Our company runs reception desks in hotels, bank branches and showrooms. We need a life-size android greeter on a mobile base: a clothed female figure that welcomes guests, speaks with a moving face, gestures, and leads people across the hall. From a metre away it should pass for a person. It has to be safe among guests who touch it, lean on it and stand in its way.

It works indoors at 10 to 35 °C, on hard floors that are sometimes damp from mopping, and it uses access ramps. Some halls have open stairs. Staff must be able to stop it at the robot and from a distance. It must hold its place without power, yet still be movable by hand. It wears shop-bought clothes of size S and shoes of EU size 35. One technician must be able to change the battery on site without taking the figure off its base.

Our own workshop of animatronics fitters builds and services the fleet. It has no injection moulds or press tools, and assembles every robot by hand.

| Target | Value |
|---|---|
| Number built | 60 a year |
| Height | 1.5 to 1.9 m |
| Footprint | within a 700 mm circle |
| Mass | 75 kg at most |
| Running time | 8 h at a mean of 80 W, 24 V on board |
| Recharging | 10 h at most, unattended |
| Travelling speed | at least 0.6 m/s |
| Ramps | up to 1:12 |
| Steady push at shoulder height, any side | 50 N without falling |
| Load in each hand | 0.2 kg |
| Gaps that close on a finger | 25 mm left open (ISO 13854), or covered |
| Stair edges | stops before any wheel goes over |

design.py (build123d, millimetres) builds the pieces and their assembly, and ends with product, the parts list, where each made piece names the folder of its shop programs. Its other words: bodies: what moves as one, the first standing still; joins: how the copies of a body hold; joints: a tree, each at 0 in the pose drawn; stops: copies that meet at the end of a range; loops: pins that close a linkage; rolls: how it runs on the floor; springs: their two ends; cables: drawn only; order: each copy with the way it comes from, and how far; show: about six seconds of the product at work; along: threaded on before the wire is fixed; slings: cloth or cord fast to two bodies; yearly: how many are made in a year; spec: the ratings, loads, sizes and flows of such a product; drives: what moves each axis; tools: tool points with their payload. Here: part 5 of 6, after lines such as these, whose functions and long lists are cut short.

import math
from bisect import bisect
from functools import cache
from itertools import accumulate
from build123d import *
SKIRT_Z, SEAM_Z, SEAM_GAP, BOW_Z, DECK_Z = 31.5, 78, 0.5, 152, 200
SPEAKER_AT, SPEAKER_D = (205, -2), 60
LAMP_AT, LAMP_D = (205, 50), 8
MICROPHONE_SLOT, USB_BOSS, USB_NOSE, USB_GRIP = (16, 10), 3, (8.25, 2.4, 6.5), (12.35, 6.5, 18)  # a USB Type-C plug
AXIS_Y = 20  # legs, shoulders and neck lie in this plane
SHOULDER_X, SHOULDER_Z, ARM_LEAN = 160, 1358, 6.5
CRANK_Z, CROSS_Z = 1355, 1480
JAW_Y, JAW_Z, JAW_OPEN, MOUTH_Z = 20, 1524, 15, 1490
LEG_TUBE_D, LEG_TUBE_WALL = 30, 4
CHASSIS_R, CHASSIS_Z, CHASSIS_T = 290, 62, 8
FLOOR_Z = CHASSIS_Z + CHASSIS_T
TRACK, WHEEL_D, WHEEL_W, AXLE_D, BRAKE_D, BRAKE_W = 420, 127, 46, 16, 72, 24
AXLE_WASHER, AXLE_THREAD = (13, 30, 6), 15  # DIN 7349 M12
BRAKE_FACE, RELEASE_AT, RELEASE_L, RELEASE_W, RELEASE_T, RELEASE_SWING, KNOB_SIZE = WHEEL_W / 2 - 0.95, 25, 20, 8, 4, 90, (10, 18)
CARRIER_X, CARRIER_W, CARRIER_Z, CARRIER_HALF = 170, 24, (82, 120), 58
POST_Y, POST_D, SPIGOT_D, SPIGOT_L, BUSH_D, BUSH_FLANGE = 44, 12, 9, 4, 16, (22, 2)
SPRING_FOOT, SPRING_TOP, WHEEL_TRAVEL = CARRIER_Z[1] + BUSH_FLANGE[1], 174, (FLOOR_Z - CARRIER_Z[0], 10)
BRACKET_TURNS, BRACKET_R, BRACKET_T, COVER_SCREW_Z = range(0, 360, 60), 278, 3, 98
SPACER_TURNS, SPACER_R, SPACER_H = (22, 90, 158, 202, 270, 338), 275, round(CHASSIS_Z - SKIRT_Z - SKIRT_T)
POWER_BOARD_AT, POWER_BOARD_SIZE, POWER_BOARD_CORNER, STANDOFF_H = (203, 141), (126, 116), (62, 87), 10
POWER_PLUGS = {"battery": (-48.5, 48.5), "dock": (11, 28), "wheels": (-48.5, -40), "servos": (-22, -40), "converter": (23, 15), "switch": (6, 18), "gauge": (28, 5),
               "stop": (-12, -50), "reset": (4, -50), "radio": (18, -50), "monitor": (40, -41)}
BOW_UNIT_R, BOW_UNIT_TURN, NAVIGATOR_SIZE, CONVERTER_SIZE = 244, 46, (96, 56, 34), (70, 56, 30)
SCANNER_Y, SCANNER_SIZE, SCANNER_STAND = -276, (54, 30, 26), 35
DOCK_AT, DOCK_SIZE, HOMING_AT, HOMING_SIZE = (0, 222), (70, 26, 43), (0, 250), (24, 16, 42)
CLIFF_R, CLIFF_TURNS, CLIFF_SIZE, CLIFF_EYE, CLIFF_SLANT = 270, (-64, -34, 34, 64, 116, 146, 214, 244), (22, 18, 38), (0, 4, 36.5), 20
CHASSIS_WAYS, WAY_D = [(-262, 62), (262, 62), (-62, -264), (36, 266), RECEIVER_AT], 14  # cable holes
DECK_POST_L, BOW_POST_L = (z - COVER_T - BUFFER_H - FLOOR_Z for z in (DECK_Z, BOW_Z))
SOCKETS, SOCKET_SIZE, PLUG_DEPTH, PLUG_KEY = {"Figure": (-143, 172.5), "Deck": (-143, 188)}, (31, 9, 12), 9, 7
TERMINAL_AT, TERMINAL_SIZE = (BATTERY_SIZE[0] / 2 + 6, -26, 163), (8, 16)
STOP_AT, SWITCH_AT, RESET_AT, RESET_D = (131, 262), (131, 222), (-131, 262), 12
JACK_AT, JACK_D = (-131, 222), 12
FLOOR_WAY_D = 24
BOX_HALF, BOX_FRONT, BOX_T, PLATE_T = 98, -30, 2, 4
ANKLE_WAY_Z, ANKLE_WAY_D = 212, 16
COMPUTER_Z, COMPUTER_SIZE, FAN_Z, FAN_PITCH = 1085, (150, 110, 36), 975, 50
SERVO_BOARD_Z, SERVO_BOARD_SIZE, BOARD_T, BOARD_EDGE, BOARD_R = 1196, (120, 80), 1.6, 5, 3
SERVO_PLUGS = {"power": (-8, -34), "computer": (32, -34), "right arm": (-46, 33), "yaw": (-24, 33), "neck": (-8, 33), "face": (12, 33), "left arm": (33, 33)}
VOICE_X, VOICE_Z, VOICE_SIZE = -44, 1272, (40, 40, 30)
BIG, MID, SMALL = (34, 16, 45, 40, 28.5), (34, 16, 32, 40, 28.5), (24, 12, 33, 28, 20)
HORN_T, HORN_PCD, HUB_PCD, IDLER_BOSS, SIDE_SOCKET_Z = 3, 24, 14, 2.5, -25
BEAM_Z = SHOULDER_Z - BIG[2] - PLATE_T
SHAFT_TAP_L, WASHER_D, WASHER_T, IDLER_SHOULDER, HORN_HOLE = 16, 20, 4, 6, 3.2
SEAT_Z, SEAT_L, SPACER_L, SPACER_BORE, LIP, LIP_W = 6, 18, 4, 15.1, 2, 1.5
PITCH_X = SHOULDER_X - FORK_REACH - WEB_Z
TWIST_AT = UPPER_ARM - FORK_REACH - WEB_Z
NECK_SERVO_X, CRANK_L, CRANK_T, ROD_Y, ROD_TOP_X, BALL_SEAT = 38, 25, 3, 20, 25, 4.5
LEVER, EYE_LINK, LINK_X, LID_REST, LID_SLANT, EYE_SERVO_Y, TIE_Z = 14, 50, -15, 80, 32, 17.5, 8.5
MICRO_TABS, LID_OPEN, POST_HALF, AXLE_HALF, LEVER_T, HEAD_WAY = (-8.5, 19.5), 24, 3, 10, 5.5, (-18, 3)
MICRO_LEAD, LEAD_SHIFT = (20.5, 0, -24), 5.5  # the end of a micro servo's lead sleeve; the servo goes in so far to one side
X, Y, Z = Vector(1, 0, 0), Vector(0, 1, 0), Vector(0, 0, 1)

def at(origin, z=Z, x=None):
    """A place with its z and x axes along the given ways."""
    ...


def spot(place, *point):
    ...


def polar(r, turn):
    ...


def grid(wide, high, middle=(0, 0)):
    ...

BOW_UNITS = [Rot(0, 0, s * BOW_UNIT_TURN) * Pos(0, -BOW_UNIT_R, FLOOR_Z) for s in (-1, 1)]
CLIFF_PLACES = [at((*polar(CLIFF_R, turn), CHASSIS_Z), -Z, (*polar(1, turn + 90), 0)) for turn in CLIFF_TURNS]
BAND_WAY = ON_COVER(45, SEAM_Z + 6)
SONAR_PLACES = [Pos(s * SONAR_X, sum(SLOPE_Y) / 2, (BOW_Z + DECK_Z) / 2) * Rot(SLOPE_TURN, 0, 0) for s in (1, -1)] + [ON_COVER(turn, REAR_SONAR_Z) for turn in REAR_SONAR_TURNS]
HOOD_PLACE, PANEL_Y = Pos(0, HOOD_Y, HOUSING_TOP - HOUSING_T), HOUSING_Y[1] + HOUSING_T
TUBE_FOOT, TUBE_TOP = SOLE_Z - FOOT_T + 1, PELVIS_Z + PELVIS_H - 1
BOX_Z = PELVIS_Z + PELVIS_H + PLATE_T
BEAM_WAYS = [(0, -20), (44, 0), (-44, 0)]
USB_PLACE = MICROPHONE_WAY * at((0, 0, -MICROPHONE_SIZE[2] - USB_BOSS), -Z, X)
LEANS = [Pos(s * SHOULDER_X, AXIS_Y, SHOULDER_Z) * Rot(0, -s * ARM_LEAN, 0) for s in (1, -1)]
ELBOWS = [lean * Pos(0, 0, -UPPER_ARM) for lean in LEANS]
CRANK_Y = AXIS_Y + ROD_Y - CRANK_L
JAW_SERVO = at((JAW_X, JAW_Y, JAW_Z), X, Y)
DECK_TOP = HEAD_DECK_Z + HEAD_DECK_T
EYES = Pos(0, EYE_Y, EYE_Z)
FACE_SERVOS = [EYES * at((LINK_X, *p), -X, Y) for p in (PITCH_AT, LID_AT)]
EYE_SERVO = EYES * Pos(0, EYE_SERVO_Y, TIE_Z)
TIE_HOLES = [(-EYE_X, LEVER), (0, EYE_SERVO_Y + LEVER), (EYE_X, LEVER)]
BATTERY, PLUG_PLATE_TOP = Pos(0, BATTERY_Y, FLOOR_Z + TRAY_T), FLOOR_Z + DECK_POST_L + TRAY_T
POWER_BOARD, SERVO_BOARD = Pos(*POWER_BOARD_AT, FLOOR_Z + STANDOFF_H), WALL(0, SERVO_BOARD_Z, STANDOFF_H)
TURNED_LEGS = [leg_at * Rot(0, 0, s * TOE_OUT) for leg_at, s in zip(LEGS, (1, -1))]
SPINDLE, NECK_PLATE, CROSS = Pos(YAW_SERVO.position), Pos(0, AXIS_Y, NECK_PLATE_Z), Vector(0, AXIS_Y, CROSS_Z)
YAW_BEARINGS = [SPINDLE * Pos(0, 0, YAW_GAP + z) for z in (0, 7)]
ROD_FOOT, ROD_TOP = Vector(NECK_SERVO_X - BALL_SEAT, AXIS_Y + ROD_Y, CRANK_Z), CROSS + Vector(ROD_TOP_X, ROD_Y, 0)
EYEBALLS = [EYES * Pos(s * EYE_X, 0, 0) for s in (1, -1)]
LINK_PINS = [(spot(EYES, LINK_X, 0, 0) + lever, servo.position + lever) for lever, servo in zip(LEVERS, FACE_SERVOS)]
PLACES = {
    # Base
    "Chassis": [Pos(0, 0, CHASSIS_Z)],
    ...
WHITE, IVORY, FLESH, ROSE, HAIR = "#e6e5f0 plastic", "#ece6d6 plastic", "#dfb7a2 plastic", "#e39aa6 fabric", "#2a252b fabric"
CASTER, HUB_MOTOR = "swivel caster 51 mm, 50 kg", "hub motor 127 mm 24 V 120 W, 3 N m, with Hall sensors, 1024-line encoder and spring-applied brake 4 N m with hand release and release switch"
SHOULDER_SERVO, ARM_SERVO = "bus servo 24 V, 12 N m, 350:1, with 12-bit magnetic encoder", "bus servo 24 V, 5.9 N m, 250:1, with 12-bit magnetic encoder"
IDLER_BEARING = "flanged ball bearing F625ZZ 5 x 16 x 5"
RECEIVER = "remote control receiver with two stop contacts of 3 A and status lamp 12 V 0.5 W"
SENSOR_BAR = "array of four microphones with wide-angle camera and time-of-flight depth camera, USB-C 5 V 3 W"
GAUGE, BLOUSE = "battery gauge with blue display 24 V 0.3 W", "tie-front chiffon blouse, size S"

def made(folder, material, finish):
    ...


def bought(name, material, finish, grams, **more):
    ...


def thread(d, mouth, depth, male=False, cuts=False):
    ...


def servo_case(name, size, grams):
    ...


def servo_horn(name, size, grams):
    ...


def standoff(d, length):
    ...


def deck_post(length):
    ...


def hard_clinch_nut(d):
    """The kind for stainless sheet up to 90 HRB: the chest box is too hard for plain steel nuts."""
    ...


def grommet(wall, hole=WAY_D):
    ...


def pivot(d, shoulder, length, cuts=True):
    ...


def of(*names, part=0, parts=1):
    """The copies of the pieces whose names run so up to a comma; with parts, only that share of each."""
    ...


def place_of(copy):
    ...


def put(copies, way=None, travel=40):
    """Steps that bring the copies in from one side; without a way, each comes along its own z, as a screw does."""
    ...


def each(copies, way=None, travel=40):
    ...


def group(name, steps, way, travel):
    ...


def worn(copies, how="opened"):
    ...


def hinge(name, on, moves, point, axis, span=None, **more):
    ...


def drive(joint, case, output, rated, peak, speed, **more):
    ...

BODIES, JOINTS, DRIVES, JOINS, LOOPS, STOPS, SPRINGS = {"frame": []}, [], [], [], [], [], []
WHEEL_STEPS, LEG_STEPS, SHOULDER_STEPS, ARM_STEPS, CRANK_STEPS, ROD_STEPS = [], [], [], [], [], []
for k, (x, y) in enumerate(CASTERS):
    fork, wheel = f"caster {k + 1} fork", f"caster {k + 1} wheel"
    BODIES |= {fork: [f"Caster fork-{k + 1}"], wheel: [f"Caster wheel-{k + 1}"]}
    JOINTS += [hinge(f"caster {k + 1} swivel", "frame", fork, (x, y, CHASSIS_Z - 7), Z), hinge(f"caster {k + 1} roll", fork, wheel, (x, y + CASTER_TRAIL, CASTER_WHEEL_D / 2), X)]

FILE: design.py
for k, (side, s) in enumerate((("left", 1), ("right", -1))):
    n, out = k + 1, X * s
    mine = lambda *names: of(*names, part=k, parts=2)
    pitch, twist = (lambda *names: of(*names, part=2 * k, parts=4)), (lambda *names: of(*names, part=2 * k + 1, parts=4))
    down, across = -LEANS[k].z_axis.direction, LEANS[k].x_axis.direction * s
    spacers, hand_skin = mine("Shaft spacer"), f"{side.title()} hand-1"

    # Sprung drive wheel
    BODIES |= {f"{side} carrier": mine("Wheel carrier", "Carrier bush", "Hub motor stator", "Wheel brake", "Axle washer", "Axle nut", "Axle set screw"), f"{side} wheel": mine("Hub motor rotor"),
               f"{side} brake lever": mine("Brake lever", "Lever knob")}
    JOINTS += [{"name": f"{side} suspension", "type": "slide", "on": "frame", "moves": f"{side} carrier", "at": (s * CARRIER_X, POST_Y, sum(CARRIER_Z) / 2), "axis": Z, "range": WHEEL_TRAVEL},
               hinge(f"{side} wheel", f"{side} carrier", f"{side} wheel", (s * TRACK / 2, 0, WHEEL_D / 2), X),
               hinge(f"{side} brake release", f"{side} carrier", f"{side} brake lever", spot(PLACES["Brake lever"][k], 0, 0, -3), out, [0, RELEASE_SWING], holds_by=mine("Brake lever", "Wheel brake"))]
    STOPS += [{"joint": f"{side} suspension", "at": WHEEL_TRAVEL[0], "between": [f"Wheel carrier-{n}", "Chassis-1"]},
              {"joint": f"{side} suspension", "at": WHEEL_TRAVEL[1], "between": [mine("Carrier bush")[0], mine("Wheel post")[0]]},
              *({"joint": f"{side} brake release", "at": end, "between": mine("Brake lever", "Wheel brake")} for end in (0, RELEASE_SWING))]
    SPRINGS += [{"copy": c, "from": [f"{side} carrier", place_of(c).position], "to": ["frame", spot(place_of(c), 0, 0, SPRING_TOP - SPRING_FOOT)]} for c in mine("Wheel spring")]
    DRIVES += [drive(f"{side} wheel", f"Hub motor stator-{n}", f"Hub motor rotor-{n}", 3, 6, 630, brake=True)]
    JOINS += [[bush, f"Wheel carrier-{n}", "press"] for bush in mine("Carrier bush")]
    WHEEL_STEPS += group(f"{side} drive", [*put(mine("Wheel carrier"), Z), *put(mine("Carrier bush"), Z), *put(mine("Hub motor stator", "Hub motor rotor", "Wheel brake", "Brake lever"), out, 60),
                                           *put(mine("Axle washer")), *put(mine("Axle nut", "Axle set screw"))], Z, 120) + put(mine("Lever knob"))

    # Leg; the tube is MIG-welded into its foot plate. Skin and shoe are pulled over the bare foam, as over a foot, and then all slides down the glued tube
    JOINS += [[f"Leg tube-{n}", f"Foot plate-{n}", "weld"], [f"Leg foam left-{n}", f"Leg tube-{n}", "glue"], [f"Leg foam right-{n}", f"Leg tube-{n}", "glue"],
              [f"Leg clamp-{n}", f"Leg tube-{n}", "clamp"], [f"Shoe-{n}", f"Foot plate-{n}", "glue"]]
    sideways = TURNED_LEGS[k].x_axis.direction
    padding = [*put(mine("Leg foam left"), sideways, 80), *put(mine("Leg foam right"), -sideways, 80), *worn(mine("Leg skin", "Shoe"))]
    LEG_STEPS += group(f"{side} leg", [*put(mine("Foot plate"), Z), *put(mine("Leg tube"), Z), *group(f"{side} padding", padding, Z, TUBE_TOP - TUBE_FOOT),
                                       *put(mine("Ankle grommet"), TURNED_LEGS[k].y_axis.direction, 30)], Z, 250)

    # Arm; its ranges and the neck's are limits of the controller, which also holds each servo to the peak torque listed
    BODIES |= {f"{side} shoulder": [*mine("Pitch horn", "Pitch bearing inner", "Roll horn"), spacers[0], *pitch("Joint shaft", "Shaft screw", "Joint fork", "Fork washer", "Fork screw", "Horn screw", "Idler bearing outer")],
               f"{side} upper arm": [*mine("Roll servo", "Upper arm plate", "Upper arm screw", "Twist block screw", "Twist servo", "Twist block", "Twist bearing outer", "Upper arm outer", "Upper arm inner", "Arm shell screw"),
                                     *pitch("Idler bearing inner", "Idler screw"), *mine("Arm stocking"), f"{side.title()} sleeve-1"],
               f"{side} elbow": [*mine("Twist horn", "Twist bearing inner", "Elbow horn"), *spacers[1:], *twist("Joint shaft", "Shaft screw", "Joint fork", "Fork washer", "Fork screw", "Horn screw", "Idler bearing outer")],
               f"{side} forearm": [*mine("Elbow servo", "Forearm plate", "Forearm screw", "Forearm shell", "Forearm shell screw", "Hand armature", "Wrist screw"), *twist("Idler bearing inner", "Idler screw"), hand_skin]}
    JOINTS += [hinge(f"{side} shoulder pitch", "frame", f"{side} shoulder", (s * (PITCH_X + SEAT_Z + SEAT_L / 2), AXIS_Y, SHOULDER_Z), -X, [-20, 90]),
               hinge(f"{side} shoulder roll", f"{side} shoulder", f"{side} upper arm", LEANS[k].position, Y * -s, [0, 60]),
               hinge(f"{side} arm twist", f"{side} upper arm", f"{side} elbow", spot(LEANS[k], 0, 0, -TWIST_AT - SEAT_Z - SEAT_L / 2), down * -s, [-45, 45]),
               hinge(f"{side} elbow", f"{side} elbow", f"{side} forearm", ELBOWS[k].position, across * -s, [0, 100])]
    DRIVES += [drive(f"{side} shoulder pitch", f"Pitch servo-{n}", f"Pitch horn-{n}", 6, 12, 45), drive(f"{side} shoulder roll", f"Roll servo-{n}", f"Roll horn-{n}", 6, 12, 45),
               drive(f"{side} arm twist", f"Twist servo-{n}", f"Twist horn-{n}", 3, 5.9, 60), drive(f"{side} elbow", f"Elbow servo-{n}", f"Elbow horn-{n}", 3, 5.9, 60)]
    JOINS += [[outer, housing + f"-{n}", "press"] for housing, rings in (("Shoulder block", "Pitch bearing outer"), ("Twist block", "Twist bearing outer")) for outer in mine(rings)]
    JOINS += [[outer, fork, "press"] for outer, fork in zip(mine("Idler bearing outer"), mine("Joint fork"))]
    JOINS += [[hand_skin, f"Hand armature-{n}", "overmould"], [f"{side.title()} sleeve-1", f"Upper arm outer-{n}", "glue"], [f"{side.title()} sleeve-1", f"Forearm shell-{n}", "glue"]]
    JOINS += [[fork, shaft, "press"] for fork, shaft in zip(mine("Joint fork"), mine("Joint shaft"))] + [[f"Arm stocking-{n}", f"{shell}-{n}", "glue"] for shell in ("Upper arm outer", "Forearm shell")]
    JOINS += [[f"{side.title()} gaiter-1", shell, "glue"] for shell in (*of("Chest front", "Chest back"), *mine("Upper arm outer", "Upper arm inner"))]  # by self-adhesive hook-and-loop tape
    # An idler bearing is pressed in on the bench, with the fork's cheek backed; the fork's screw draws it onto the square
    onto_shaft = lambda joint, name, way: [*group(f"{side} {name} fork", [*put(joint("Joint fork")), *put(joint("Idler bearing outer", "Idler bearing inner"), travel=15)], way, 40), *put(joint("Fork washer")), *put(joint("Fork screw"))]
    bearings = lambda name, way: [step for rings in zip(mine(name + " outer")[::-1], mine(name + " inner")[::-1]) for step in put(rings, way)]
    SHOULDER_STEPS += [*group(f"{side} pitch drive", [*put(mine("Pitch servo", "Pitch horn"), Z), *put(pitch("Joint shaft")), *put(pitch("Shaft screw")),
                                                     *group(f"{side} shoulder block", [*put(mine("Shoulder block"), Z), *bearings("Pitch bearing", -out)], out, 45)], out, 100),
                       *put(mine("Pitch servo screw", "Block bolt"), travel=20), *put(spacers[:1]), *onto_shaft(pitch, "shoulder", out)]
    far_bearing, near_bearing = bearings("Twist bearing", -down)
    upper_plates, fore_plates = mine("Upper arm plate"), mine("Forearm plate")
    into_fork = lambda joint: [*put(joint("Idler screw"), travel=20), *put(joint("Horn screw"), travel=15)]
    ARM_STEPS += [*group(f"{side} arm", [
        *put(mine("Twist servo", "Twist horn"), Z), *put(twist("Joint shaft")), *put(twist("Shaft screw")),
        *group(f"{side} twist block", [*put(mine("Twist block"), Z), far_bearing, *put(spacers[1:2], -down), near_bearing], down, 45),
        *put(mine("Roll servo", "Roll horn"), Z), *put(upper_plates[:1], across * s), *put(upper_plates[1:], across * -s), *put(mine("Upper arm screw", "Twist block screw"), travel=15),
        *put(spacers[2:]), *onto_shaft(twist, "elbow", down),
        *group(f"{side} forearm link", [*put(mine("Elbow servo", "Elbow horn"), Z), *put(fore_plates[:1], Y), *put(fore_plates[1:], -Y), *put(mine("Forearm screw"), travel=15)], down, 50), *into_fork(twist),
        *put(mine("Forearm shell"), down, 140), *put(mine("Forearm shell screw"), travel=30),
        *group(f"{side} hand", [*put(mine("Hand armature"), Z), *put([hand_skin], down, 150)], down, 40), *put(mine("Wrist screw"), travel=30),
        *put(mine("Upper arm inner"), -across), *put(of("Arm shell screw", part=2 * k + 1, parts=4), travel=30)], out, 80),
        *into_fork(pitch), *put(mine("Upper arm outer"), across, 70), *put(of("Arm shell screw", part=2 * k, parts=4), travel=30)]

    # Crank and rod of the neck
    foot, top = (Vector(s * p.X, p.Y, p.Z) for p in (ROD_FOOT, ROD_TOP))
    balls, ends, nuts, along = mine("Rod ball"), mine("Rod end"), mine("Rod nut"), (top - foot).normalized()
    BODIES |= {f"{side} crank": [*mine("Neck horn", "Neck crank", "Crank screw", "Crank ball screw"), balls[0]], f"{side} rod": [*ends, *mine("Push rod", "Rod nut")]}
    JOINTS += [hinge(f"{side} crank", "neck", f"{side} crank", (s * NECK_SERVO_X, CRANK_Y, CRANK_Z), X),
               {"name": f"{side} rod", "type": "ball", "on": f"{side} crank", "moves": f"{side} rod", "at": foot, "axis": (top - foot).normalized()}]
    LOOPS += [{"type": "ball", "between": [f"{side} rod", "head"], "at": top}]
    CRANK_STEPS += [*put(mine("Neck servo", "Neck horn"), Z), *put(mine("Neck servo screw"), travel=15)]
    ROD_STEPS += [*group(f"{side} push rod", [*put(mine("Neck crank"), Z), *put([balls[0], ends[0]], -out), *put(mine("Crank ball screw")),
                                              *group(f"{side} rod and nuts", [*put(mine("Push rod")), *put(nuts[:1], -along), *put(nuts[1:], along)], along, 40), *put([balls[1], ends[1]], along)], out, 15),
                  *put(mine("Crank screw", "Yoke ball screw"), travel=22)]

ARM_PIVOTS, CARRIER_BUSHES, LID_BUSHES = of("Arm pivot"), of("Eye bush")[::2], of("Eye bush")[1::2]
BODIES |= {
    "neck": of("Yaw horn", "Yaw bearing inner", "Yaw spindle", "Spindle screw", "Neck plate", "Neck post", "Neck plate screw", "Neck servo", "Neck servo screw", "Lower joint hub", "Post pin"),
    "cross": of("Joint cross"),
    "head": [*of("Upper joint hub", "Yoke pin", "Yoke ball screw", "Head yoke", "Head deck", "Head grommet", "Yoke screw", "Eye frame", "Jaw servo", "Jaw servo screw", "Jaw pivot", "Eye axle", "Skull front", "Skull screw",
                 "Skull cap", "Cap screw", "Upper teeth", "Face skin", "Left eyebrow", "Right eyebrow", "Wig"), "Rod ball-2", "Rod ball-4", *of("Micro servo")[1:], *of("Micro servo screw")[2:]],
    "jaw": of("Jaw horn", "Jaw", "Jaw screw", "Lower teeth", "Lip anchor"),
    "eye carrier": ["Eye carrier-1", "Micro servo-1", "Micro servo screw-1", "Micro servo screw-2", "Link pivot-3", *CARRIER_BUSHES],
    "left eye": ["Eyeball-1", "Iris-1", "Eye pin-1", "Link pivot-2"], "right eye": ["Eyeball-2", "Iris-2", "Eye pin-2", "Link pivot-1"],
    "eye crank": ["Servo arm-1", ARM_PIVOTS[0]], "tie bar": ["Tie bar-1"],
    "tilt crank": ["Servo arm-2", ARM_PIVOTS[1]], "tilt link": ["Face link-1"],
    "lids": ["Eyelids-1", "Link pivot-4", *of("Lid screw"), *LID_BUSHES], "lid crank": ["Servo arm-3", ARM_PIVOTS[2]], "lid link": ["Face link-2"]}
TIE_PINS = [spot(EYES, *p, TIE_Z + 1) for p in TIE_HOLES]
JOINTS = [
    hinge("neck yaw", "frame", "neck", YAW_BEARINGS[1].position, Z, [-45, 45]), hinge("neck pitch", "neck", "cross", CROSS, X, [-20, 20]), hinge("neck roll", "cross", "head", CROSS, Y, [-15, 15]),
    hinge("jaw", "head", "jaw", JAW_SERVO.position, X, [0, JAW_OPEN], flexes="Face skin-1"),  # the jaw turns on two real pivots; only the skin stretches, and in a deep nod the chin dents the soft throat
    hinge("eye pitch", "head", "eye carrier", EYES.position, X, [-20, 20]), hinge("lids", "head", "lids", EYES.position, X, [0, 50]),
    hinge("eye yaw", "eye carrier", "eye crank", EYE_SERVO.position, Z, [-35, 35]), hinge("tie bar", "eye crank", "tie bar", TIE_PINS[1], Z),
    hinge("left eye", "eye carrier", "left eye", EYEBALLS[0].position, Z), hinge("right eye", "eye carrier", "right eye", EYEBALLS[1].position, Z),
    *(joint for name, servo, (_, far) in zip(("tilt", "lid"), FACE_SERVOS, LINK_PINS)
      for joint in (hinge(f"{name} crank", "head", f"{name} crank", servo.position, X), hinge(f"{name} link", f"{name} crank", f"{name} link", far - X, X))),
    *JOINTS]
LOOPS += [{"between": ["tie bar", "left eye"], "at": TIE_PINS[2], "axis": Z}, {"between": ["tie bar", "right eye"], "at": TIE_PINS[0], "axis": Z},
          {"between": ["tilt link", "eye carrier"], "at": LINK_PINS[0][0] - X, "axis": X}, {"between": ["lid link", "lids"], "at": LINK_PINS[1][0] - X, "axis": X}]
DRIVES += [drive("neck yaw", "Yaw servo-1", "Yaw horn-1", 2, 4, 90),
           drive("neck pitch", "Neck servo-1", "Neck horn-1", 2.4, 4.8, 60, **{"with": "neck roll"}), drive("neck roll", "Neck servo-2", "Neck horn-2", 3, 6, 60, **{"with": "neck pitch"}),
           drive("jaw", "Jaw servo-1", "Jaw horn-1", 0.8, 1.6, 200), drive("eye yaw", "Micro servo-1", "Servo arm-1", 0.1, 0.3, 300),
           drive("eye pitch", "Micro servo-2", "Servo arm-2", 0.1, 0.3, 300), drive("lids", "Micro servo-3", "Servo arm-3", 0.1, 0.3, 500)]
JOINS += [["Chest box-1", "Chest floor-1", "weld"], ["Chest box-1", "Shoulder beam-1", "weld"], ["Neck post-1", "Neck plate-1", "weld"],  # TIG
          *([c, "Deck cover-1", "glue"] for c in of("Light band", "Slot window", "Deck speaker", "Presence sensor", "Ultrasonic sensor")),
          *([c, sheet, "press"] for sheet, nuts in (("Rear hood-1", ["Hood nut"]), ("Rear panel-1", ["Panel nut"]), ("Chest box-1", ["Wall nut", "Shell nut"])) for c in of(*nuts)),  # clinched
          ["Charge gauge-1", "Rear hood-1", "snap"], ["Gauge display-1", "Charge gauge-1", "glue"],
          *([c, "Rear panel-1", "snap"] for c in of("Main switch", "Reset button", "Charging socket")), ["Battery plug-1", "Battery-1", "press"], ["Microphone plug-1", "Microphone bar-1", "press"],
          ["Cable bush-1", "Chest floor-1", "press"],
          *([f"{name} socket-1", other, "snap"] for name in SOCKETS for other in ("Plug plate-1", f"{name} plug-1")),
          ["Face skin-1", "Skull front-1", "snap"], ["Face skin-1", "Jaw-1", "snap"], ["Face skin-1", "Lip anchor-1", "overmould"], ["Lip anchor-1", "Jaw-1", "glue"],
          ["Upper teeth-1", "Skull front-1", "glue"], ["Lower teeth-1", "Jaw-1", "glue"],
          *([c, "Yaw block-1", "press"] for c in of("Yaw bearing outer")), ["Post pin-1", "Lower joint hub-1", "press"], ["Yoke pin-1", "Upper joint hub-1", "press"], ["Yoke pin-1", "Head yoke-1", "glue"],
          *([f"{name}-{n}", f"Eyeball-{n}", "glue"] for n in (1, 2) for name in ("Iris", "Eye pin")),
          ["Pearl-1", "Neckband-1", "glue"], ["Eye axle-1", "Eye frame-1", "glue"], *([bush, "Eye carrier-1", "glue"] for bush in CARRIER_BUSHES),
          ["Neckband-1", "Chest skin-1", "rests"], ["Wig-1", "Skull cap-1", "glue"]]

ORDER = [
    *put(of("Chassis"), Z), *put(of("Chassis grommet"), travel=15), *put(of("Foot bridge"), Z), *put(of("Bridge bolt")), *put(of("Cable duct"), Z), *put(of("Duct screw")),
    *(step for k in range(4) for step in put(of("Caster plate", "Caster fork", "Caster wheel", part=k, parts=4), -Z)), *put(of("Caster screw"), travel=12),
    *WHEEL_STEPS, *put(of("Wheel spring"), Z), *put(of("Wheel post"), Z, 90), *put(of("Post screw")),
    *put(of("Counterweight", "Stern skid"), -Z), *put(of("Weight bolt", "Skid bolt")), *put(of("Battery tray")), *put(of("Tie rod")), *put(of("Tie rod nut"), travel=270),
    *put(of("Wheel driver", "Navigation computer", "Converter", "Dock contacts", "Dock sensor", "Cliff sensor", "Scanner standoff", "Cover bracket")), *put(of("Receiver", "Status lamp")), *put(of("Range sensor")),
    *put(of("Unit screw", "Sensor screw", "Receiver screw", "Bracket screw")), *put(of("Board standoff")[:4]), *put(of("Power board")), *put(of("Board screw")[:4]),
    *put(of("Deck post", "Bow post")), *put(of("Deck buffer", "Plug plate")), *put(of("Plug plate screw", "Figure socket", "Deck socket")),
    *put(of("Skirt standoff")), *put(of("Skirt"), -Z, 90), *put(of("Skirt screw")),
    *group("deck", [*put(of("Deck cover"), Z), *put(of("Slot window", "Deck speaker", "Presence sensor", "Ultrasonic sensor")), *put(of("Light band"), Z, 140),
                    *group("panel", [*put(of("Rear panel"), Y), *put(of("Panel nut"), travel=6), *put(of("Emergency stop button", "Main switch", "Reset button", "Charging socket"), travel=50), *put(of("Button ring nut"), travel=50)], Z, 20),
                    *put(of("Panel screw"))], Z, 270),
    *put(of("Cover screw")), *put(of("Battery"), travel=270), *put(of("Battery bar")), *put(of("Bar nut")),
    *LEG_STEPS, *put(of("Foot bolt"), travel=25), *put(of("Pelvis beam"), Y), *put(of("Leg clamp"), -Y), *put(of("Clamp bolt"), travel=50),
    *group("chest frame", [*put(of("Chest box"), Z), *put(of("Wall nut", "Shell nut"), travel=6), *put(of("Chest floor"), -Z), *put(of("Shoulder beam"), Z)], Z, 40), *put(of("Pelvis bolt")), *put(of("Beam grommet", "Cable bush"), travel=15),
    *group("yaw housing", [*put(of("Yaw block"), Z), *put(["Yaw bearing outer-1", "Yaw bearing inner-1"], Z), *put(["Yaw bearing outer-2", "Yaw bearing inner-2"], Z)], -Y, 90), *put(of("Yaw spindle")),
    # The spindle's pilot lines the servo up with the bearings; servo and block are tightened after it
    {"put": of("Yaw servo", "Yaw horn"), "path": [Z * -8, Y * -100]}, *put(of("Spindle screw")), *put(of("Yaw servo screw")), *put(of("Yaw block screw")),
    *put(of("Speech computer", "Chest speaker", "Fan") + of("Board standoff")[4:], travel=100), *put(of("Servo board"), travel=90), *put(of("Chest unit screw", "Fan screw") + of("Board screw")[4:]),
    *group("neck", [*each(of("Neck plate", "Neck post"), Z), *CRANK_STEPS], Z, 40), *put(of("Neck plate screw"), travel=12),
    *group("head", [
        *put(of("Head deck"), Z), *put(of("Head grommet"), travel=15), *put(of("Jaw servo", "Jaw horn"), Z), *put(of("Jaw servo screw")), *put(of("Eye frame"), Z), *put(of("Head yoke"), -Z), *put(of("Yoke screw"), travel=18),
        *put(of("Lower joint hub", "Joint cross", "Upper joint hub"), -Z), *put(of("Yoke pin"), -Y),
        *({"put": [f"Micro servo-{n}", f"Servo arm-{n}"], "path": [Z * way * LEAD_SHIFT, X * -40]} for n, way in ((2, -1), (3, 1))), *put(of("Micro servo screw")[2:]),
        {"group": "eye carrier", "steps": [*put(of("Eye carrier"), Z), *put(CARRIER_BUSHES, travel=10), {"put": ["Micro servo-1", "Servo arm-1"], "path": [Y * LEAD_SHIFT, Z * 40]},
                                           *put(of("Micro servo screw")[:2]), *put(of("Tie bar")), *put([ARM_PIVOTS[0]])]},
        {"put": ["@eye carrier"], "path": [Y * -4.7, Z * 60]}, {"put": of("Eye axle"), "path": [X * 17.4, Y * -30]},
        *({"put": [bush], "path": [X * s * 4, Y * -30]} for bush, s in zip(LID_BUSHES, (1, -1))),
        {"put": ["Face link-1"], "path": [X * -2.5, Z * -12, X * -50]}, *put(["Link pivot-3", ARM_PIVOTS[1]], travel=50),
        *put(of("Eyeball"), -Y), *put(of("Iris", "Eye pin") + of("Link pivot")[:2]),
        *group("lids", [*put(of("Eyelids"), Z), {"group": "lid link", "steps": each(["Face link-2", "Link pivot-4"], -X)}, {"put": ["@lid link"], "path": [X * -5.2, Z * 40]}], Vector(0, -1, 1).normalized(), 40),
        *put(of("Lid screw")), *put([ARM_PIVOTS[2]], travel=30),
        *group("jaw", [*put(of("Jaw"), Z), *put(of("Lower teeth"), Z)], -Z, 60), *put(of("Jaw screw", "Jaw pivot")),
        *group("skull front", [*put(of("Skull front"), Z), *put(of("Upper teeth"), Y)], -Y, 100), *put(of("Skull screw"), travel=70), *put(of("Skull cap"), Y, 100), *put(of("Cap screw"))], Z, 60),
    *put(of("Post pin")), *ROD_STEPS, *SHOULDER_STEPS,
    *put(of("Hip front"), -Y, 150), *put(of("Hip back"), Y, 150), *put(of("Chest front"), -Y, 150), *put(of("Chest back"), Y, 150), *put(of("Shell screw"), travel=70), *ARM_STEPS,
    *put(of("Deck plug", "Figure plug", "Battery plug"), travel=15),
    *group("hood", [*put(of("Rear hood"), Z), *put(of("Hood nut"), travel=6), *put(of("Charge gauge", "Gauge display"), Z)], Z, 150), *put(of("Hood screw")),
    *worn(of("Arm stocking", "Left gaiter", "Right gaiter", "Chest skin")),
    # The anchor comes in the mask's lip: its pegs go into the jaw first, and the mask is then stretched over the skull
    *put(of("Lip anchor"), -Y, 20), *worn(of("Face skin")), *worn(of("Left eyebrow", "Right eyebrow"), "threaded"),
    # The microphone's lead hangs out of its slot from the time the chest is closed; it is plugged in outside, and its slack is pushed back in
    *group("microphone", [*put(of("Microphone bar", "Floor camera"), -Y), *put(of("Microphone plug"), Y)], -Y, 40), *put(of("Microphone screw")),
    *worn(of("Dress", "Blouse", "Left sleeve", "Right sleeve", "Wig")), *worn(of("Blouse knot", "Neckband"), "tied"), *put(of("Pearl"), -Y)]


def lead(d, *stops, finish="black rubber"):
    """A cable through points, which lie on the frame until a body's name says otherwise."""
    body, held = "frame", []
    for stop in stops:
        if isinstance(stop, str):
            body = stop
        else:
            held.append((body, Vector(stop)))
    runs = [(b - a).normalized() for (_, a), (_, b) in zip(held, held[1:])]
    return {"d": d, "finish": finish, "through": [[body, p, (before + after).normalized()] for (body, p), before, after in zip(held, runs[:1] + runs, runs + runs[-1:])]}


def plug(board, plugs, name, along, rise=22):
    """Where a cable leaves its plug on a board, and a point above it."""
    x, y = plugs[name]
    return [spot(board, x + along, y, BOARD_T + z) for z in (2, rise)]


def power_plug(name, along=2.5):
    return plug(POWER_BOARD, POWER_PLUGS, name, along, 30)


def servo_plug(name, along=3.75):
    return plug(SERVO_BOARD, SERVO_PLUGS, name, along)


def bow_plug(unit, x):
    """On the top of the navigation computer (0) or the converter (1)."""
    return [spot(BOW_UNITS[unit], x, y, (NAVIGATOR_SIZE, CONVERTER_SIZE)[unit][2] + z) for y, z in ((14, 0), (20, 18))]


def behind_well(z):
    return [(x, 159, z) for x in (105, 0, -105)]


def round_bow(r, z):
    return [(*polar(r, turn), z) for turn in (-112, -90, -68)]


def arch(start, end, z):
    """Half a circle from one upright run to another, which stand at these points in plan."""
    a, b = Vector(*start, z), Vector(*end, z)
    return [(a + b) / 2 + (a - b) / 2 * c + Z * (a - b).length / 2 * s for c, s in (polar(1, turn) for turn in range(0, 181, 45))]


def under_socket(name, along):
    """Where a cable rises into a socket of the plug plate."""
    return [(SOCKETS[name][0] + along, SOCKETS[name][1], PLUG_PLATE_TOP - SOCKET_SIZE[2] - z) for z in (14, 0)]


def over_plug(name, along):
    return [(SOCKETS[name][0] + along, SOCKETS[name][1], PLUG_PLATE_TOP + 2 * SOCKET_SIZE[2] + z) for z in (0, 8)]


def up_the_leg(x, y):
    return [spot(TURNED_LEGS[0], x, *p) for p in ((42, ANKLE_WAY_Z - 7 + y), (13, ANKLE_WAY_Z + y), (y, ANKLE_WAY_Z + 15), (y, 300), (y, 600), (y, BOX_Z + 12))]


def up_the_neck(x, y):
    """From the servo board through the shoulder beam, with slack for the neck's turn, to the hole in the head deck."""
    return [(x, y - 16, 1275), (x, y + BEAM_WAYS[0][1], BEAM_Z + 8), (x - 6, y - 26, 1345), "neck", (x - 12, y - 6, 1385), (x - 18, y + 2, 1440), "head", *((x + HEAD_WAY[0], y + HEAD_WAY[1], z) for z in (1495, DECK_TOP + 4))]


# Rail         Source                             Feeds
# 22.4 V 40 A  battery, its fuse and plug, 6 mm2  power board: 22 + 7 + 3 A at peak. The dock charges at 8 A, and a hand charger at the socket that shares its terminals at 5 A, through
#                                                 F5, D3 and D5, all rated 10 A, which keep the battery off the contacts, with the main switch on or off. The computer reads the charger at J11
# 24 V 25 A    relays K1 and K2 in series, F1     wheel driver, by 4 mm2 (2 x 11 A at peak); each hub motor's cable also holds Hall sensors, encoder, brake and release switch
# 24 V 15 A    relays K1 and K2, F3               servo board (7 A lasting), by 1.5 mm2 through two ways a pole of the figure's plug
# 24 V 5 A     servo board F1 and F2, one each    right arm; left arm (4 servos each), by 0.75 mm2. All servos share an RS-485 bus, and each holds its driver and encoder
# 24 V 3 A     servo board F3                     neck yaw, both neck servos and jaw, by 0.34 mm2
# 5 V 3 A      servo board U2                     three micro servos, pulsed by U1
# 24 V 7.5 A   power board F2, main switch        converter and F4, by 1 mm2; switched off, all relays drop
# 24 V 0.75 A  power board F4                     stop circuit, precharge, gauge
# 12 V 10 A    converter                          navigation computer (CAN to the wheel driver, cliff sensors and dock sensor; range, ultrasonic and presence sensors, receiver, deck
#                                                 speakers, light band); speech computer (Ethernet to the base, serial line to the servo board, cameras, microphones, chest speaker, fan)
# Stop: the button's two contacts, or the receiver's two at the remote's stop key, open both channels. The driver, still powered, brakes to rest in 0.3 s; after 0.5 s K1 and K2
# cut all drives, and the springs of the wheel brakes hold the base, as they do whenever power fails. Only the reset button starts the drives again, through a precharge resistor
# that lies behind both channels. The computer reads the rail behind each relay, and enables no drive if one has stuck, or while a brake is released by hand.
# Stairs: the drive wheels carry 46 % of the weight. From 0.7 m/s the robot stops in 110 on dry tile and 183 on mopped; it goes so fast only onto floor that the floor camera
# has seen. Elsewhere, and astern, it keeps to 0.25 m/s and stops in 29 on mopped tile, delay included; a cliff sensor finds an edge at least 45 before a caster does.
# The 24 V rails are the battery's own, 18 to 25.6 V. A cable with several cores is drawn as one, without its small plugs and ties
RED = "red rubber"
TERMINAL = spot(BATTERY * Pos(TERMINAL_AT), 0, 0, 16)
CABLES = [
    *(lead(5, TERMINAL + Y * y, *arch((TERMINAL.X, TERMINAL.Y + y), (152, TERMINAL.Y + y), TERMINAL.Z + 6), (152, TERMINAL.Y + y, 185), *power_plug("battery", along)[::-1], finish=finish)
      for y, along, finish in ((-3.6, 0, "black rubber"), (3.6, 7.2, RED))),
    lead(5, (SWITCH_AT[0], 219.5, SWITCH_AT[1]), (131, 206, 221), (131, 193, 213), (132, 186, 196), (142, 176, 160), (190, 162, 136), *power_plug("switch", 2)[::-1], finish=RED),
    lead(4, *power_plug("battery", 0), (140, 200, 124), (134, 222, 112), (*polar(BRACKET_R, 60), FLOOR_Z + 4), finish="green rubber"),  # earths the chassis
    lead(4, (STOP_AT[0], 203.5, STOP_AT[1]), (133, 190, 258), (137, 178, 238), (140, 172, 190), (180, 105, 138), *power_plug("stop", 3.75)[::-1]),
    lead(2.5, (RESET_AT[0], PANEL_Y - 18, RESET_AT[1]), (-130, 215, 260), (-125, 205, 245), (-124, 204, 190), (-123, 182, 130), (-120, 164, 106), *behind_well(101)[::-1], (128, 157, 104), (150, 130, 122), (196, 100, 128),
         *power_plug("reset")[::-1]),
    lead(2.5, (39.4, 190, 326), (70, 180, 324), (112, 170, 321), (124, 169, 295), (124, 169, 255), (124, 169, 190), (150, 164, 158), (215, 148, 138), *power_plug("gauge", 1.25)[::-1]),
    lead(4, (30, 235, 46), (33, 250, 42), (38, 263, 48), (38.5, 266, 64), (42, 266, 88), (112, 254, 114), (162, 228, 124), (202, 180, 128), *power_plug("dock", -2.5)[::-1], finish=RED),
    lead(4, (JACK_AT[0], PANEL_Y - 18, JACK_AT[1]), (-128, 216, 221), (-119, 206, 211), (-116, 204.5, 194), (-116, 208, 150), (-118, 232, 114), (-98, 254, 104), (0, 264, 102), (28, 266, 88), (33.5, 266, 64), (32, 262, 46),
         (25, 250, 38), (22, 235, 38), finish=RED),
    *(lead(4.5, *power_plug("wheels", along), (148, 118, z + 10), (136, 150, z + 2), *behind_well(z), (-146 - along, 152, z + 2), (-160 - along, 146, 102), finish=finish) for along, z, finish in ((0, 118, "black rubber"), (7.2, 124, RED))),
    lead(2.5, *power_plug("monitor", 0), (215, 112, 130), (150, 140, 118), (126, 158, 100), *behind_well(96), (-128, 156, 93), (-144, 150, 90)),  # quick stop
    lead(3, *power_plug("monitor", 7.5), (256, 80, 130), (272, 0, 128), (240, -90, 128), (190, -128, 134), *round_bow(212, 132)[::-1], *bow_plug(0, 18)[::-1]),
    lead(6, (-176, 104, 102), (-167, 91, 124), (-146, 66, 128), "right carrier", (-134, 28, 100), (-131, 12, 78), (-135, 3, 66.5), (-144, 0, WHEEL_D / 2)),
    lead(6, (-190, 118, 102), (-174, 122, 120), (-148, 136, 118), (-128, 155, 109), *behind_well(108)[::-1], (126, 154, 108), (134, 125, 114), (138, 66, 126),
         "left carrier", (134, 28, 100), (131, 12, 78), (135, 3, 66.5), (144, 0, WHEEL_D / 2)),
    lead(4, *power_plug("converter", -2.5), (236, 135, 128), (258, 70, 124), (264, 0, 120), (232, -96, 132), spot(BOW_UNITS[1], 40, 20, 52), bow_plug(1, 26)[0], finish=RED),
    lead(4, *bow_plug(1, -26), *round_bow(222, 118)[::-1], *bow_plug(0, 42)[::-1], finish=RED),
    lead(3, *bow_plug(0, -42), (-245, -90, 116), (-264, 0, 118), (-244, 80, 120), (-218, 98, 118), (-212, 100, 102)),
    lead(3, *bow_plug(0, 36), (-84, -240, 126), (-44, -244, 122), (-12, -246, 119), (-4, -261, 118)),
    lead(2.5, *bow_plug(0, -36), (-232, -95, 112), (-268, -40, 100), (-270, 36, 98), (-263, 59, 84), (-262, 62, 64), (-248, 71, 48), (-215, 75, 46), (-40, 82, 44), (-20, 80, 58), (-20, 80, FLOOR_Z + 2)),
    lead(2.5, *power_plug("radio", 5), (240, 76, 120), (259, 64, 100), (262, 62, 64), (248, 71, 48), (215, 75, 46), (4, 80, 44), (-16, 80, 58), (-16, 80, FLOOR_Z + 2))]

# The cliff sensors and the dock sensor are chained inside the skirt, clear of the casters
cliff_plug = lambda place, s: [spot(place, s * CLIFF_SIZE[0] / 2, 5, 8), spot(place, s * 19, 9, 7.5)]
homing_plug = lambda s: [(s * x, y, z) for x, y, z in ((HOMING_SIZE[0] / 2, HOMING_AT[1], 53), (30, 247, 53), (58, 242, 53), (84, 250, 54))]
CABLES += [lead(2.5, *bow_plug(0, 28), (-96, -246, 116), (-68, -262, 96), (*CHASSIS_WAYS[2], 66), (-67, -264, 52), (-84, -261, 52), *cliff_plug(CLIFF_PLACES[-1], 1)[::-1])]
for a, b, first, last in zip(CLIFF_PLACES, CLIFF_PLACES[1:], CLIFF_TURNS, CLIFF_TURNS[1:]):
    if first < 90 < last:
        CABLES += [lead(2.5, *homing_plug(s), *cliff_plug(place, s)[::-1]) for place, s in ((a, 1), (b, -1))]
    else:
        CABLES += [lead(2.5, *cliff_plug(a, 1), *((*polar(289, first + 7 + (last - first - 14) * k / 4), CHASSIS_Z - 6) for k in range(5)), *cliff_plug(b, -1)[::-1])]

# The deck cover's leads are tied to it, and run round behind the battery to its one plug
round_stern = lambda first, z: [(*polar(272, turn), z) for turn in range(first, 106, 15)]
DECK_LEADS = [[spot(BAND_WAY, 0, 0, 0), spot(BAND_WAY, 0, 0, -8), (*polar(280, 47), 104), (*polar(274, 52), 150), *round_stern(60, 163)],
              [spot(SONAR_PLACES[2], 0, 0, -16), spot(SONAR_PLACES[2], 0, 0, -22), (*polar(262, 76), 146), *round_stern(90, 160)],
              [spot(SONAR_PLACES[3], 0, 0, -16), spot(SONAR_PLACES[3], 0, 0, -21), (-92, 250, 143)]]
for place, s in zip(SONAR_PLACES, (1, -1)):
    starts = [[spot(place, 0, 0, -16), spot(place, 0, 0, -26), (s * 240, -40, 156)], [(s * SPEAKER_AT[0], SPEAKER_AT[1], DECK_Z - 24), (s * 209, 0, 164), (s * 228, 6, 158)],
              [(s * LAMP_AT[0], LAMP_AT[1], DECK_Z - 14), (s * 209, 50, 174), (s * 228, 52, 168)]]
    for j, start in enumerate(starts):
        z = 166 + 3 * j
        DECK_LEADS += [[*start, (s * 254, 72, z), *(round_stern(30, z) if s > 0 else [(*polar(274, turn), z) for turn in (150, 138, 127)])]]
for j, way in enumerate(DECK_LEADS):
    riser, top = (-114.5 - 3 * (j % 3), 178 + 3 * (j // 3)), over_plug("Deck", 3 * j - 12)[0]
    back = [(-116, 248, 164)] if way[-1][0] > -120 else []
    CABLES += [lead(2.5, *way, *back, (-132, 220, 164), (-126, 196, 165), (*riser, 184), *arch(riser, top[:2], top[2] + 8), top)]

# Into the figure: up to its socket, from its plug along the hood's front and out under it, over the foot well, and in at the left heel
CABLES += [
    lead(6, *power_plug("servos", -2.5), (166, 114, 136), (136, 150, 138), *behind_well(138), (-127, 167, 144), *under_socket("Figure", 8)),
    lead(4, *bow_plug(0, -30), (-184, -100, 128), (-146, -66, 136), (-140, -20, 142), (-140, 120, 146), (-143, 160, 150), *under_socket("Figure", 0)),
    lead(4, *bow_plug(1, 10), (176, -104, 122), (144, -66, 130), (140, -20, 146), (140, 120, 152), (124, 156, 150), *behind_well(147)[1:], (-142, 166, 149), *under_socket("Figure", -8), finish=RED),
    lead(6, *bow_plug(0, -12), (-190, -108, 134), (-150, -70, 146), (-146, -20, 154), (-148, 120, 152), (-152, 166, 143), (-149, 183, 150), *under_socket("Deck", -4)),
    lead(6, *over_plug("Figure", 8), (-128, 169, 240), (-110, 167.3, 245), (-76, 167.3, 226), (-44, 167.3, 207), (-20, 165, 204.5), (-4, 149, 204), (-2, 120, 178), (14, 88, 168), *up_the_leg(-3, 0),
         (50, -2, 1010), (20, 0, 1130), *servo_plug("power", 2.5)[::-1]),
    lead(4, *over_plug("Figure", 0), (-136, 168, 235), (-120, 167, 235), (-94, 167.3, 214), (-68, 167.3, 204), (-46, 164.5, 203.5), (-28, 148, 204), (10, 105, 192), *up_the_leg(2.2, -2.2),
         (60, 24, 980), (55, 32, 1030)),
    lead(4, *over_plug("Figure", -8), (-142, 169, 248), (-112, 167.3, 254), (-62, 167.3, 228), (-26, 167.3, 208), (-4, 164.5, 204), (10, 148, 204), (28, 108, 198), *up_the_leg(2.2, 2.2),
         (68, 28, 980), (66, 34, 1030), finish=RED),
    lead(3, (20, 22, 1140), (24, 16, 1156), *servo_plug("computer", 2.5)[::-1]),
    lead(2.5, (20, 44, FAN_Z + 30), (20, 42, 1018), (20, 40, 1030)),
    lead(2.5, (VOICE_X - 20, 34, 1262), (-74, 33, 1250), (-72, 30, 1190), (-66, 30, 1140)),
    lead(3, spot(USB_PLACE, 0, 0, USB_GRIP[2]), spot(USB_PLACE, 0, 0, 26), (-22, -40, 1266), (-56, -34, 1230), (-66, -28, 1190), (-44, -8, 1176), (-29, 20, 1164), (-28, 24, 1140)),  # with 60 of slack
    lead(3, *servo_plug("yaw"), (-10, 22, 1241), (-6, 40, 1243), (-6, 45, 1252))]

# Neck and head; the bus goes in at the front of the left neck servo, round the post to the right one, and on to the jaw
neck_socket = lambda s, way, out=0: (s * (NECK_SERVO_X + SIDE_SOCKET_Z), CRANK_Y + way * (SMALL[0] / 2 + out), CRANK_Z)

CABLES += [lead(3, *servo_plug("neck", 6), (0, -14, 1275), (0, -18.5, BEAM_Z + 8), (6, -28, 1338), "neck", neck_socket(1, -1, 12), neck_socket(1, -1)),
           lead(3, "neck", neck_socket(1, 1), neck_socket(1, 1, 10), (0, 49, CRANK_Z), neck_socket(-1, 1, 10), neck_socket(-1, 1)),
           lead(3, "neck", neck_socket(-1, -1), neck_socket(-1, -1, 8), (-13, -15, 1367), *up_the_neck(0, 1.5)[4:], (-18, 16, 1529), (-12, 39, 1531), (2, 48, 1538), (15, 40, 1552), (18, 24, 1550),
                spot(JAW_SERVO, 0, SMALL[0] / 2, SIDE_SOCKET_Z)),
           lead(2.5, *servo_plug("face", 2.5), *up_the_neck(-2.7, -2), (-18, -12, 1528), "eye carrier", (6, -24, 1534), (26, -29, 1535), spot(EYE_SERVO, 32, 0, -30), spot(EYE_SERVO, 26, 0, -24), spot(EYE_SERVO, *MICRO_LEAD)),
           *(lead(2.5, *servo_plug("face", 5 + 2.5 * j), *up_the_neck(2.7 * j, -2), (-20 + 3 * j, 14, 1540), (-8, 40, 1552 + 14 * j), spot(servo, 36, 0, -24), spot(servo, *MICRO_LEAD)) for j, servo in enumerate(FACE_SERVOS))]

# Each arm's bus runs from servo to servo: a loop behind the beam pays out for the shoulder, one in the upper arm for the twist, and it crosses the elbow on its axis
for lean, side, s in zip(LEANS, ("left", "right"), (1, -1)):
    trunk, limb = (lambda *points: [(s * x, y, z) for x, y, z in points]), (lambda *points: [spot(lean, s * x, y, z) for x, y, z in points])
    CABLES += [lead(4, *servo_plug(f"{side} arm", 6), *trunk((44, 0, 1270), (44, 0, BEAM_Z + 4), (48, 10, 1323), (58, 14, 1320))),
               lead(4, *trunk((58, 26, 1320), (46, 31, 1321), (46, 45, 1324), (62, 53, 1328), (75, 65, 1322), (80, 67, 1297), (91, 66, 1284), (102, 65, 1298), (106, 62, 1324), (115, 56, 1339), (130, 55, 1342)), f"{side} upper arm", *limb((-14, 40, -30), (-6, 32, -38), (-6, 20, -38))),
               lead(4, f"{side} upper arm", *limb((6, 20, -38), (6, 31, -44), (6, 29, -75), (6, 25, -130), (6, 25, -156))),
               lead(4, f"{side} upper arm", *limb((-6, 25, -156), (-6, 24, -140), (-8, 2, -127), (-10, -20, -140), (-12, -22, -165), (-21, -21, -181), (-25, -10, -196), (-26, -1, -217)),
                    f"{side} elbow", *limb((-32, 0, -234), (-38, 0, -251)), f"{side} forearm", *limb((-38, 2, -268), (-32, 5, -280), (-20, 6, -282)))]

product = {
    "name": "Reception android on a wheeled base",
    "yearly": 60,
    "pieces": {
        "Chassis": made("chassis", "mild steel S235", "dark grey paint"),
        "Chassis grommet": grommet(CHASSIS_T),
        "Foot bridge": made("foot_bridge", "mild steel S235", "#b9bac4 paint"),
        "Bridge bolt, thread lock": {"bought": "ISO4762 M6x14"},
        "Cable duct": made("cable_duct", "PA12", "white plastic"),
        "Duct screw": {"bought": "TAPPING 2.9x13"},
        "Caster plate": bought(CASTER, "steel", "zinc steel", 70),
        "Caster fork": bought(CASTER, "steel", "zinc steel", 45),
        "Caster wheel": bought(CASTER, "TPU", "grey rubber", 60),
        "Caster screw, thread lock": {"bought": "ISO7380 M5x8"},
        "Counterweight": made("counterweight", "mild steel S235", "black paint"),
        "Weight bolt, thread lock": {"bought": "ISO4762 M8x25"},
        "Stern skid": made("stern_skid", "aluminium 6061-T6", "aluminium"),
        "Skid bolt, thread lock": {"bought": "ISO4762 M8x25"},
        "Wheel carrier": made("wheel_carrier", "aluminium 6061-T6", "aluminium"),
        "Carrier bush": bought("sintered bronze flanged bush 12 x 16 x 40", "sintered bronze", "bronze", 26),
        "Wheel post": made("wheel_post", "steel C45", "steel"),
        "Wheel spring": made("wheel_spring", "spring steel", "blackened steel"),
        "Post screw, thread lock": bought("socket cap screw M6 x 20 with captive washer", "steel", "blackened steel", 10, threads=[thread(6, Pos(), 18, male=True)]),
        "Hub motor stator": bought(HUB_MOTOR, "steel", "steel", 1500, threads=[thread(12, Pos(0, 0, CARRIER_X - TRACK / 2 - 11), AXLE_THREAD, male=True)]),
        "Hub motor rotor": bought(HUB_MOTOR, "rubber", "black rubber", 1400),
        "Wheel brake": bought(HUB_MOTOR, "steel", "zinc steel", 550),
        "Brake lever": bought(HUB_MOTOR, "steel", "zinc steel", 11, threads=[thread(4, Pos(RELEASE_L, 0, RELEASE_T), RELEASE_T)]),
        "Lever knob, thread lock": bought("cylinder knob 10 x 18 with steel stud M4", "PA6", "red plastic", 3, threads=[thread(4, Pos(), RELEASE_T - 0.2, male=True)]),
        "Axle washer": bought("heavy washer DIN 7349 M12, 13 x 30 x 6", "steel", "zinc steel", 27),
        "Axle nut, thread lock": {"bought": "ISO4035 M12"},
        "Axle set screw, thread lock": {"bought": "ISO4026 M6x8"},
        "Battery tray": made("battery_tray", "mild steel S235", "dark grey paint"),
        "Battery": bought("LiFePO4 battery 22.4 V 36 Ah with protection board, thermistor, 40 A fuse and XT60 socket", "ABS", "#1f4fa8 plastic", 8400),
        "Battery plug": bought("XT60 plug, 30 A lasting and 60 A at peak", "PA6", "yellow plastic", 4),
        "Tie rod": {"bought": "ROD M5x265"},
        "Battery bar": made("battery_bar", "mild steel S235", "dark grey paint"),
        "Tie rod nut": {"bought": "ISO4032 M5"},
        "Bar nut": {"bought": "ISO7040 M5"},
        "Wheel driver": bought("two-channel brushless servo driver 24 V 2 x 15 A with CAN, quick-stop input and two brake outputs", "aluminium", "black paint", 420),
        "Navigation computer": bought("fanless navigation computer 12 V 12 W with CAN, Ethernet, 24 V inputs, inertial sensor and amplifier", "aluminium", "dark grey paint", 380),
        "Converter": bought("DC-DC converter 24 V to 12 V 10 A", "aluminium", "aluminium", 280),
        "Dock contacts": bought("charging contact block 30 V 10 A", "PA6", "black plastic", 110),
        "Dock sensor": bought("infrared homing receiver with two eyes and CAN, 12 V 0.2 W", "ABS", "black plastic", 14),
        "Cliff sensor": bought("infrared time-of-flight cliff sensor 100 Hz with CAN, 12 V 0.2 W", "ABS", "black plastic", 14),
        "Unit screw, thread lock": {"bought": "ISO7380 M3x6"},
        "Scanner standoff": standoff(3, SCANNER_STAND),
        "Range sensor": bought("solid-state laser range sensor 100 degrees 16 m, 5 V 2 W", "ABS", "black plastic", 60),
        "Sensor screw": {"bought": "ISO7380 M3x6"},
        "Receiver": bought(RECEIVER, "ABS", "#10182c plastic", 60, threads=[thread(3, at((x, 0, 0), -Z), 7) for x in (-14, 14)]),
        "Status lamp": bought(RECEIVER, "PC", "#2a6cff plastic", 0.5),
        "Receiver screw": {"bought": "ISO7380 M3x12"},
        "Board standoff": standoff(3, STANDOFF_H),
        "Power board": made("power_board", "FR4", "green"),
        "Servo board": made("servo_board", "FR4", "green"),
        "Board screw": {"bought": "ISO7380 M3x6"},
        "Cover bracket": made("cover_bracket", "mild steel S235", "zinc steel"),
        "Bracket screw": {"bought": "ISO7380 M4x8"},
        "Deck post": deck_post(DECK_POST_L),
        "Bow post": deck_post(BOW_POST_L),
        "Deck buffer": bought("rubber buffer 20 x 7 with stud M5 x 6", "rubber NR", "black rubber", 7, threads=[thread(5, Pos(), 6, male=True)]),
        "Plug plate": made("plug_plate", "mild steel S235", "zinc steel"),
        "Plug plate screw": {"bought": "ISO7380 M5x8"},
        "Figure socket": bought("snap-in panel socket, 14 ways of 9 A, keyed", "PA6 V0", "white plastic", 8),
        "Figure plug": bought("latching cable plug, 14 ways of 9 A, keyed", "PA6 V0", "white plastic", 7),
        "Deck socket": bought("snap-in panel socket, 20 ways of 5 A, keyed", "PA6 V0", "black plastic", 8),
        "Deck plug": bought("latching cable plug, 20 ways of 5 A, keyed", "PA6 V0", "black plastic", 7),
        "Skirt standoff": standoff(4, SPACER_H),
        "Skirt": made("skirt", "ABS", WHITE),
        "Skirt screw": {"bought": "ISO7380 M4x8"},
        "Deck cover": made("deck_cover", "ABS", WHITE),
        "Cover screw": {"bought": "ISO10642 M3x8"},
        "Light band": bought("blue LED neon strip 8 x 16, 12 V 9 W", "PVC", "#19b4ff plastic", 230),
        "Slot window": made("slot_window", "acrylic", "#0c1630 plastic"),
        "Deck speaker": bought("speaker 52 mm 4 ohm 5 W with grille", "ABS", "#33353c plastic", 90),
        "Presence sensor": bought("infrared presence sensor 8 mm 12 V 0.1 W", "ABS", "#33353c plastic", 4),
        "Ultrasonic sensor": bought("ultrasonic sensor 20 mm 12 V 0.2 W", "ABS", "#c9c8d6 plastic", 12),
        "Rear hood": made("rear_hood", "aluminium 5052-H32", "#e6e5f0 paint"),
        "Hood nut": {"bought": "CLINCH M3"},
        "Charge gauge": bought(GAUGE, "ABS", "black plastic", 40),
        "Gauge display": bought(GAUGE, "acrylic", "#5a96ff plastic", 8),
        "Rear panel": made("rear_panel", "aluminium 5052-H32", "#e6e5f0 paint"),
        "Panel nut": {"bought": "CLINCH M3"},
        "Panel screw": {"bought": "ISO7380 M3x8"},
        "Hood screw": {"bought": "ISO7380 M3x6"},
        "Emergency stop button": bought("emergency stop button 22 mm, latching, two opening contacts 24 V 3 A", "PA6", "red plastic", 45, threads=[thread(22, Pos(), 12, male=True)]),
        "Button ring nut": bought("ring nut M22 x 1", "PA6", "black plastic", 1.6, threads=[thread(22, Pos(0, 0, 6), 6)]),
        "Main switch": bought("rocker switch 30 A 30 V", "PA6", "black plastic", 20),
        "Reset button": bought("snap-in push button 12 mm, closing contact 24 V 2 A", "PA6", "blue plastic", 4),
        "Charging socket": bought("snap-in DC socket 5.5 x 2.5, 30 V 7 A", "PA6 V0", "black plastic", 4),
        "Foot plate": made("foot_plate", "mild steel S235", "#b9bac4 paint"),
        "Leg tube": made("leg_tube", "mild steel S235", "#b9bac4 paint"),
        "Ankle grommet": grommet(LEG_TUBE_WALL, ANKLE_WAY_D),
        "Foot bolt, thread lock": {"bought": "ISO4762 M8x14"},
        "Leg foam left": made("leg_foam_left", "foam", "#e8dcb0 plastic"),
        "Leg foam right": made("leg_foam_right", "foam", "#e8dcb0 plastic"),
        "Leg skin": made("leg_skin", "silicone", FLESH),
        "Shoe": bought("pump size 35, heel bored for the leg tube", "leather", "#b4b8bd paint", 190),
        "Pelvis beam": made("pelvis_beam", "aluminium 6061-T6", "aluminium"),
        "Leg clamp": made("leg_clamp", "aluminium 6061-T6", "aluminium"),
        "Clamp bolt": {"bought": "ISO4762 M8x40"},
        "Chest floor": made("chest_floor", "stainless steel 304", "stainless steel"),
        "Chest box": made("chest_box", "stainless steel 304", "stainless steel"),
        "Wall nut": hard_clinch_nut(3),
        "Shell nut": hard_clinch_nut(4),
        "Shoulder beam": made("shoulder_beam", "stainless steel 304", "stainless steel"),
        "Beam grommet": grommet(PLATE_T),
        "Cable bush": bought(f"push-in grommet sleeve for a hole of {FLOOR_WAY_D}", "rubber", "black rubber", 3),
        "Pelvis bolt": {"bought": "ISO4762 M6x16"},
        "Speech computer": bought("speech computer 12 V 18 W with USB, Ethernet and amplifier", "aluminium", "black paint", 750),
        "Chest speaker": bought("boxed speaker 4 ohm 5 W", "ABS", "black plastic", 70),
        "Chest unit screw": {"bought": "ISO7380 M3x6"},
        "Fan": bought("fan 60 x 15 with M3 inserts, 12 V 1 W", "PBT-GF30", "black plastic", 45, threads=[thread(3, at((*p, 0), -Z), 15) for p in grid(FAN_PITCH, FAN_PITCH)]),
        "Fan screw": {"bought": "ISO7380 M3x12"},
        "Hip front": made("hip_front", "PA12", IVORY),
        "Hip back": made("hip_back", "PA12", IVORY),
        "Chest front": made("chest_front", "PA12", IVORY),
        "Chest back": made("chest_back", "PA12", IVORY),
        "Shell screw": {"bought": "ISO7380 M4x8"},
        "Chest skin": made("chest_skin", "silicone", FLESH),
        "Microphone bar": bought(SENSOR_BAR, "ABS", "black plastic", 25),
        "Floor camera": bought(SENSOR_BAR, "ABS", "black plastic", 2),
        "Microphone plug": bought("USB-C plug, moulded on its lead", "PVC", "black plastic", 3),
        "Microphone screw": {"bought": "TAPPING 2.2x13"},
        "Pitch servo": servo_case(SHOULDER_SERVO, BIG, 210),
        "Pitch horn": servo_horn(SHOULDER_SERVO, BIG, 15),
        "Pitch servo screw, thread lock": {"bought": "ISO7380 M3x8"},
        "Shoulder block": made("shoulder_block", "aluminium 6061-T6", "aluminium"),
        "Block bolt, thread lock": {"bought": "ISO4762 M5x12"},
        "Pitch bearing outer": {"bought": "BEARING 6002"},
        "Pitch bearing inner": {"bought": "BEARING 6002"},
        "Joint shaft": made("joint_shaft", "steel C45", "steel"),
        "Shaft screw, thread lock": {"bought": "ISO7380 M3x6"},
        "Shaft spacer": made("shaft_spacer", "free-cutting steel 11SMnPb30", "steel"),
        "Joint fork": made("joint_fork", "mild steel S235", "zinc steel"),
        "Fork washer": made("fork_washer", "steel C45", "steel"),
        "Fork screw, thread lock": {"bought": "ISO10642 M6x16"},
        "Roll servo": servo_case(SHOULDER_SERVO, BIG, 210),
        "Roll horn": servo_horn(SHOULDER_SERVO, BIG, 15),
        "Horn screw, thread lock": bought("button head screw M3 x 8 with captive spring washer", "steel", "blackened steel", 0.7, threads=[thread(3, Pos(), 7, male=True)]),
        "Idler bearing outer": bought(IDLER_BEARING, "steel", "steel", 4),
        "Idler bearing inner": bought(IDLER_BEARING, "steel", "steel", 1.4),
        "Idler screw, thread lock": pivot(4, IDLER_SHOULDER, 6, False),
        "Upper arm plate": made("upper_arm_plate", "aluminium 5052-H32", "aluminium"),
        "Upper arm screw, thread lock": {"bought": "ISO7380 M3x6"},
        "Twist block screw, thread lock": {"bought": "ISO7380 M3x8"},
        "Twist servo": servo_case(ARM_SERVO, MID, 155),
        "Twist horn": servo_horn(ARM_SERVO, MID, 15),
        "Twist block": made("twist_block", "aluminium 6061-T6", "aluminium"),
        "Twist bearing outer": {"bought": "BEARING 6902"},
        "Twist bearing inner": {"bought": "BEARING 6902"},
        "Elbow servo": servo_case(ARM_SERVO, MID, 155),
        "Elbow horn": servo_horn(ARM_SERVO, MID, 15),
        "Forearm plate": made("forearm_plate", "aluminium 5052-H32", "aluminium"),
        "Forearm screw, thread lock": {"bought": "ISO7380 M3x6"},
        "Upper arm outer": made("upper_arm_outer", "PA12", FLESH),
        "Upper arm inner": made("upper_arm_inner", "PA12", FLESH),
        "Arm shell screw": {"bought": "ISO7380 M3x6"},
        "Forearm shell": made("forearm_shell", "PA12", FLESH),
        "Forearm shell screw": {"bought": "ISO7380 M3x6"},
        "Hand armature": made("hand_armature", "aluminium 5052-H32", "aluminium"),
        "Left hand": made("left_hand", "silicone", FLESH),
        "Right hand": made("right_hand", "silicone", FLESH),
        "Wrist screw": {"bought": "TAPPING 2.9x9.5"},
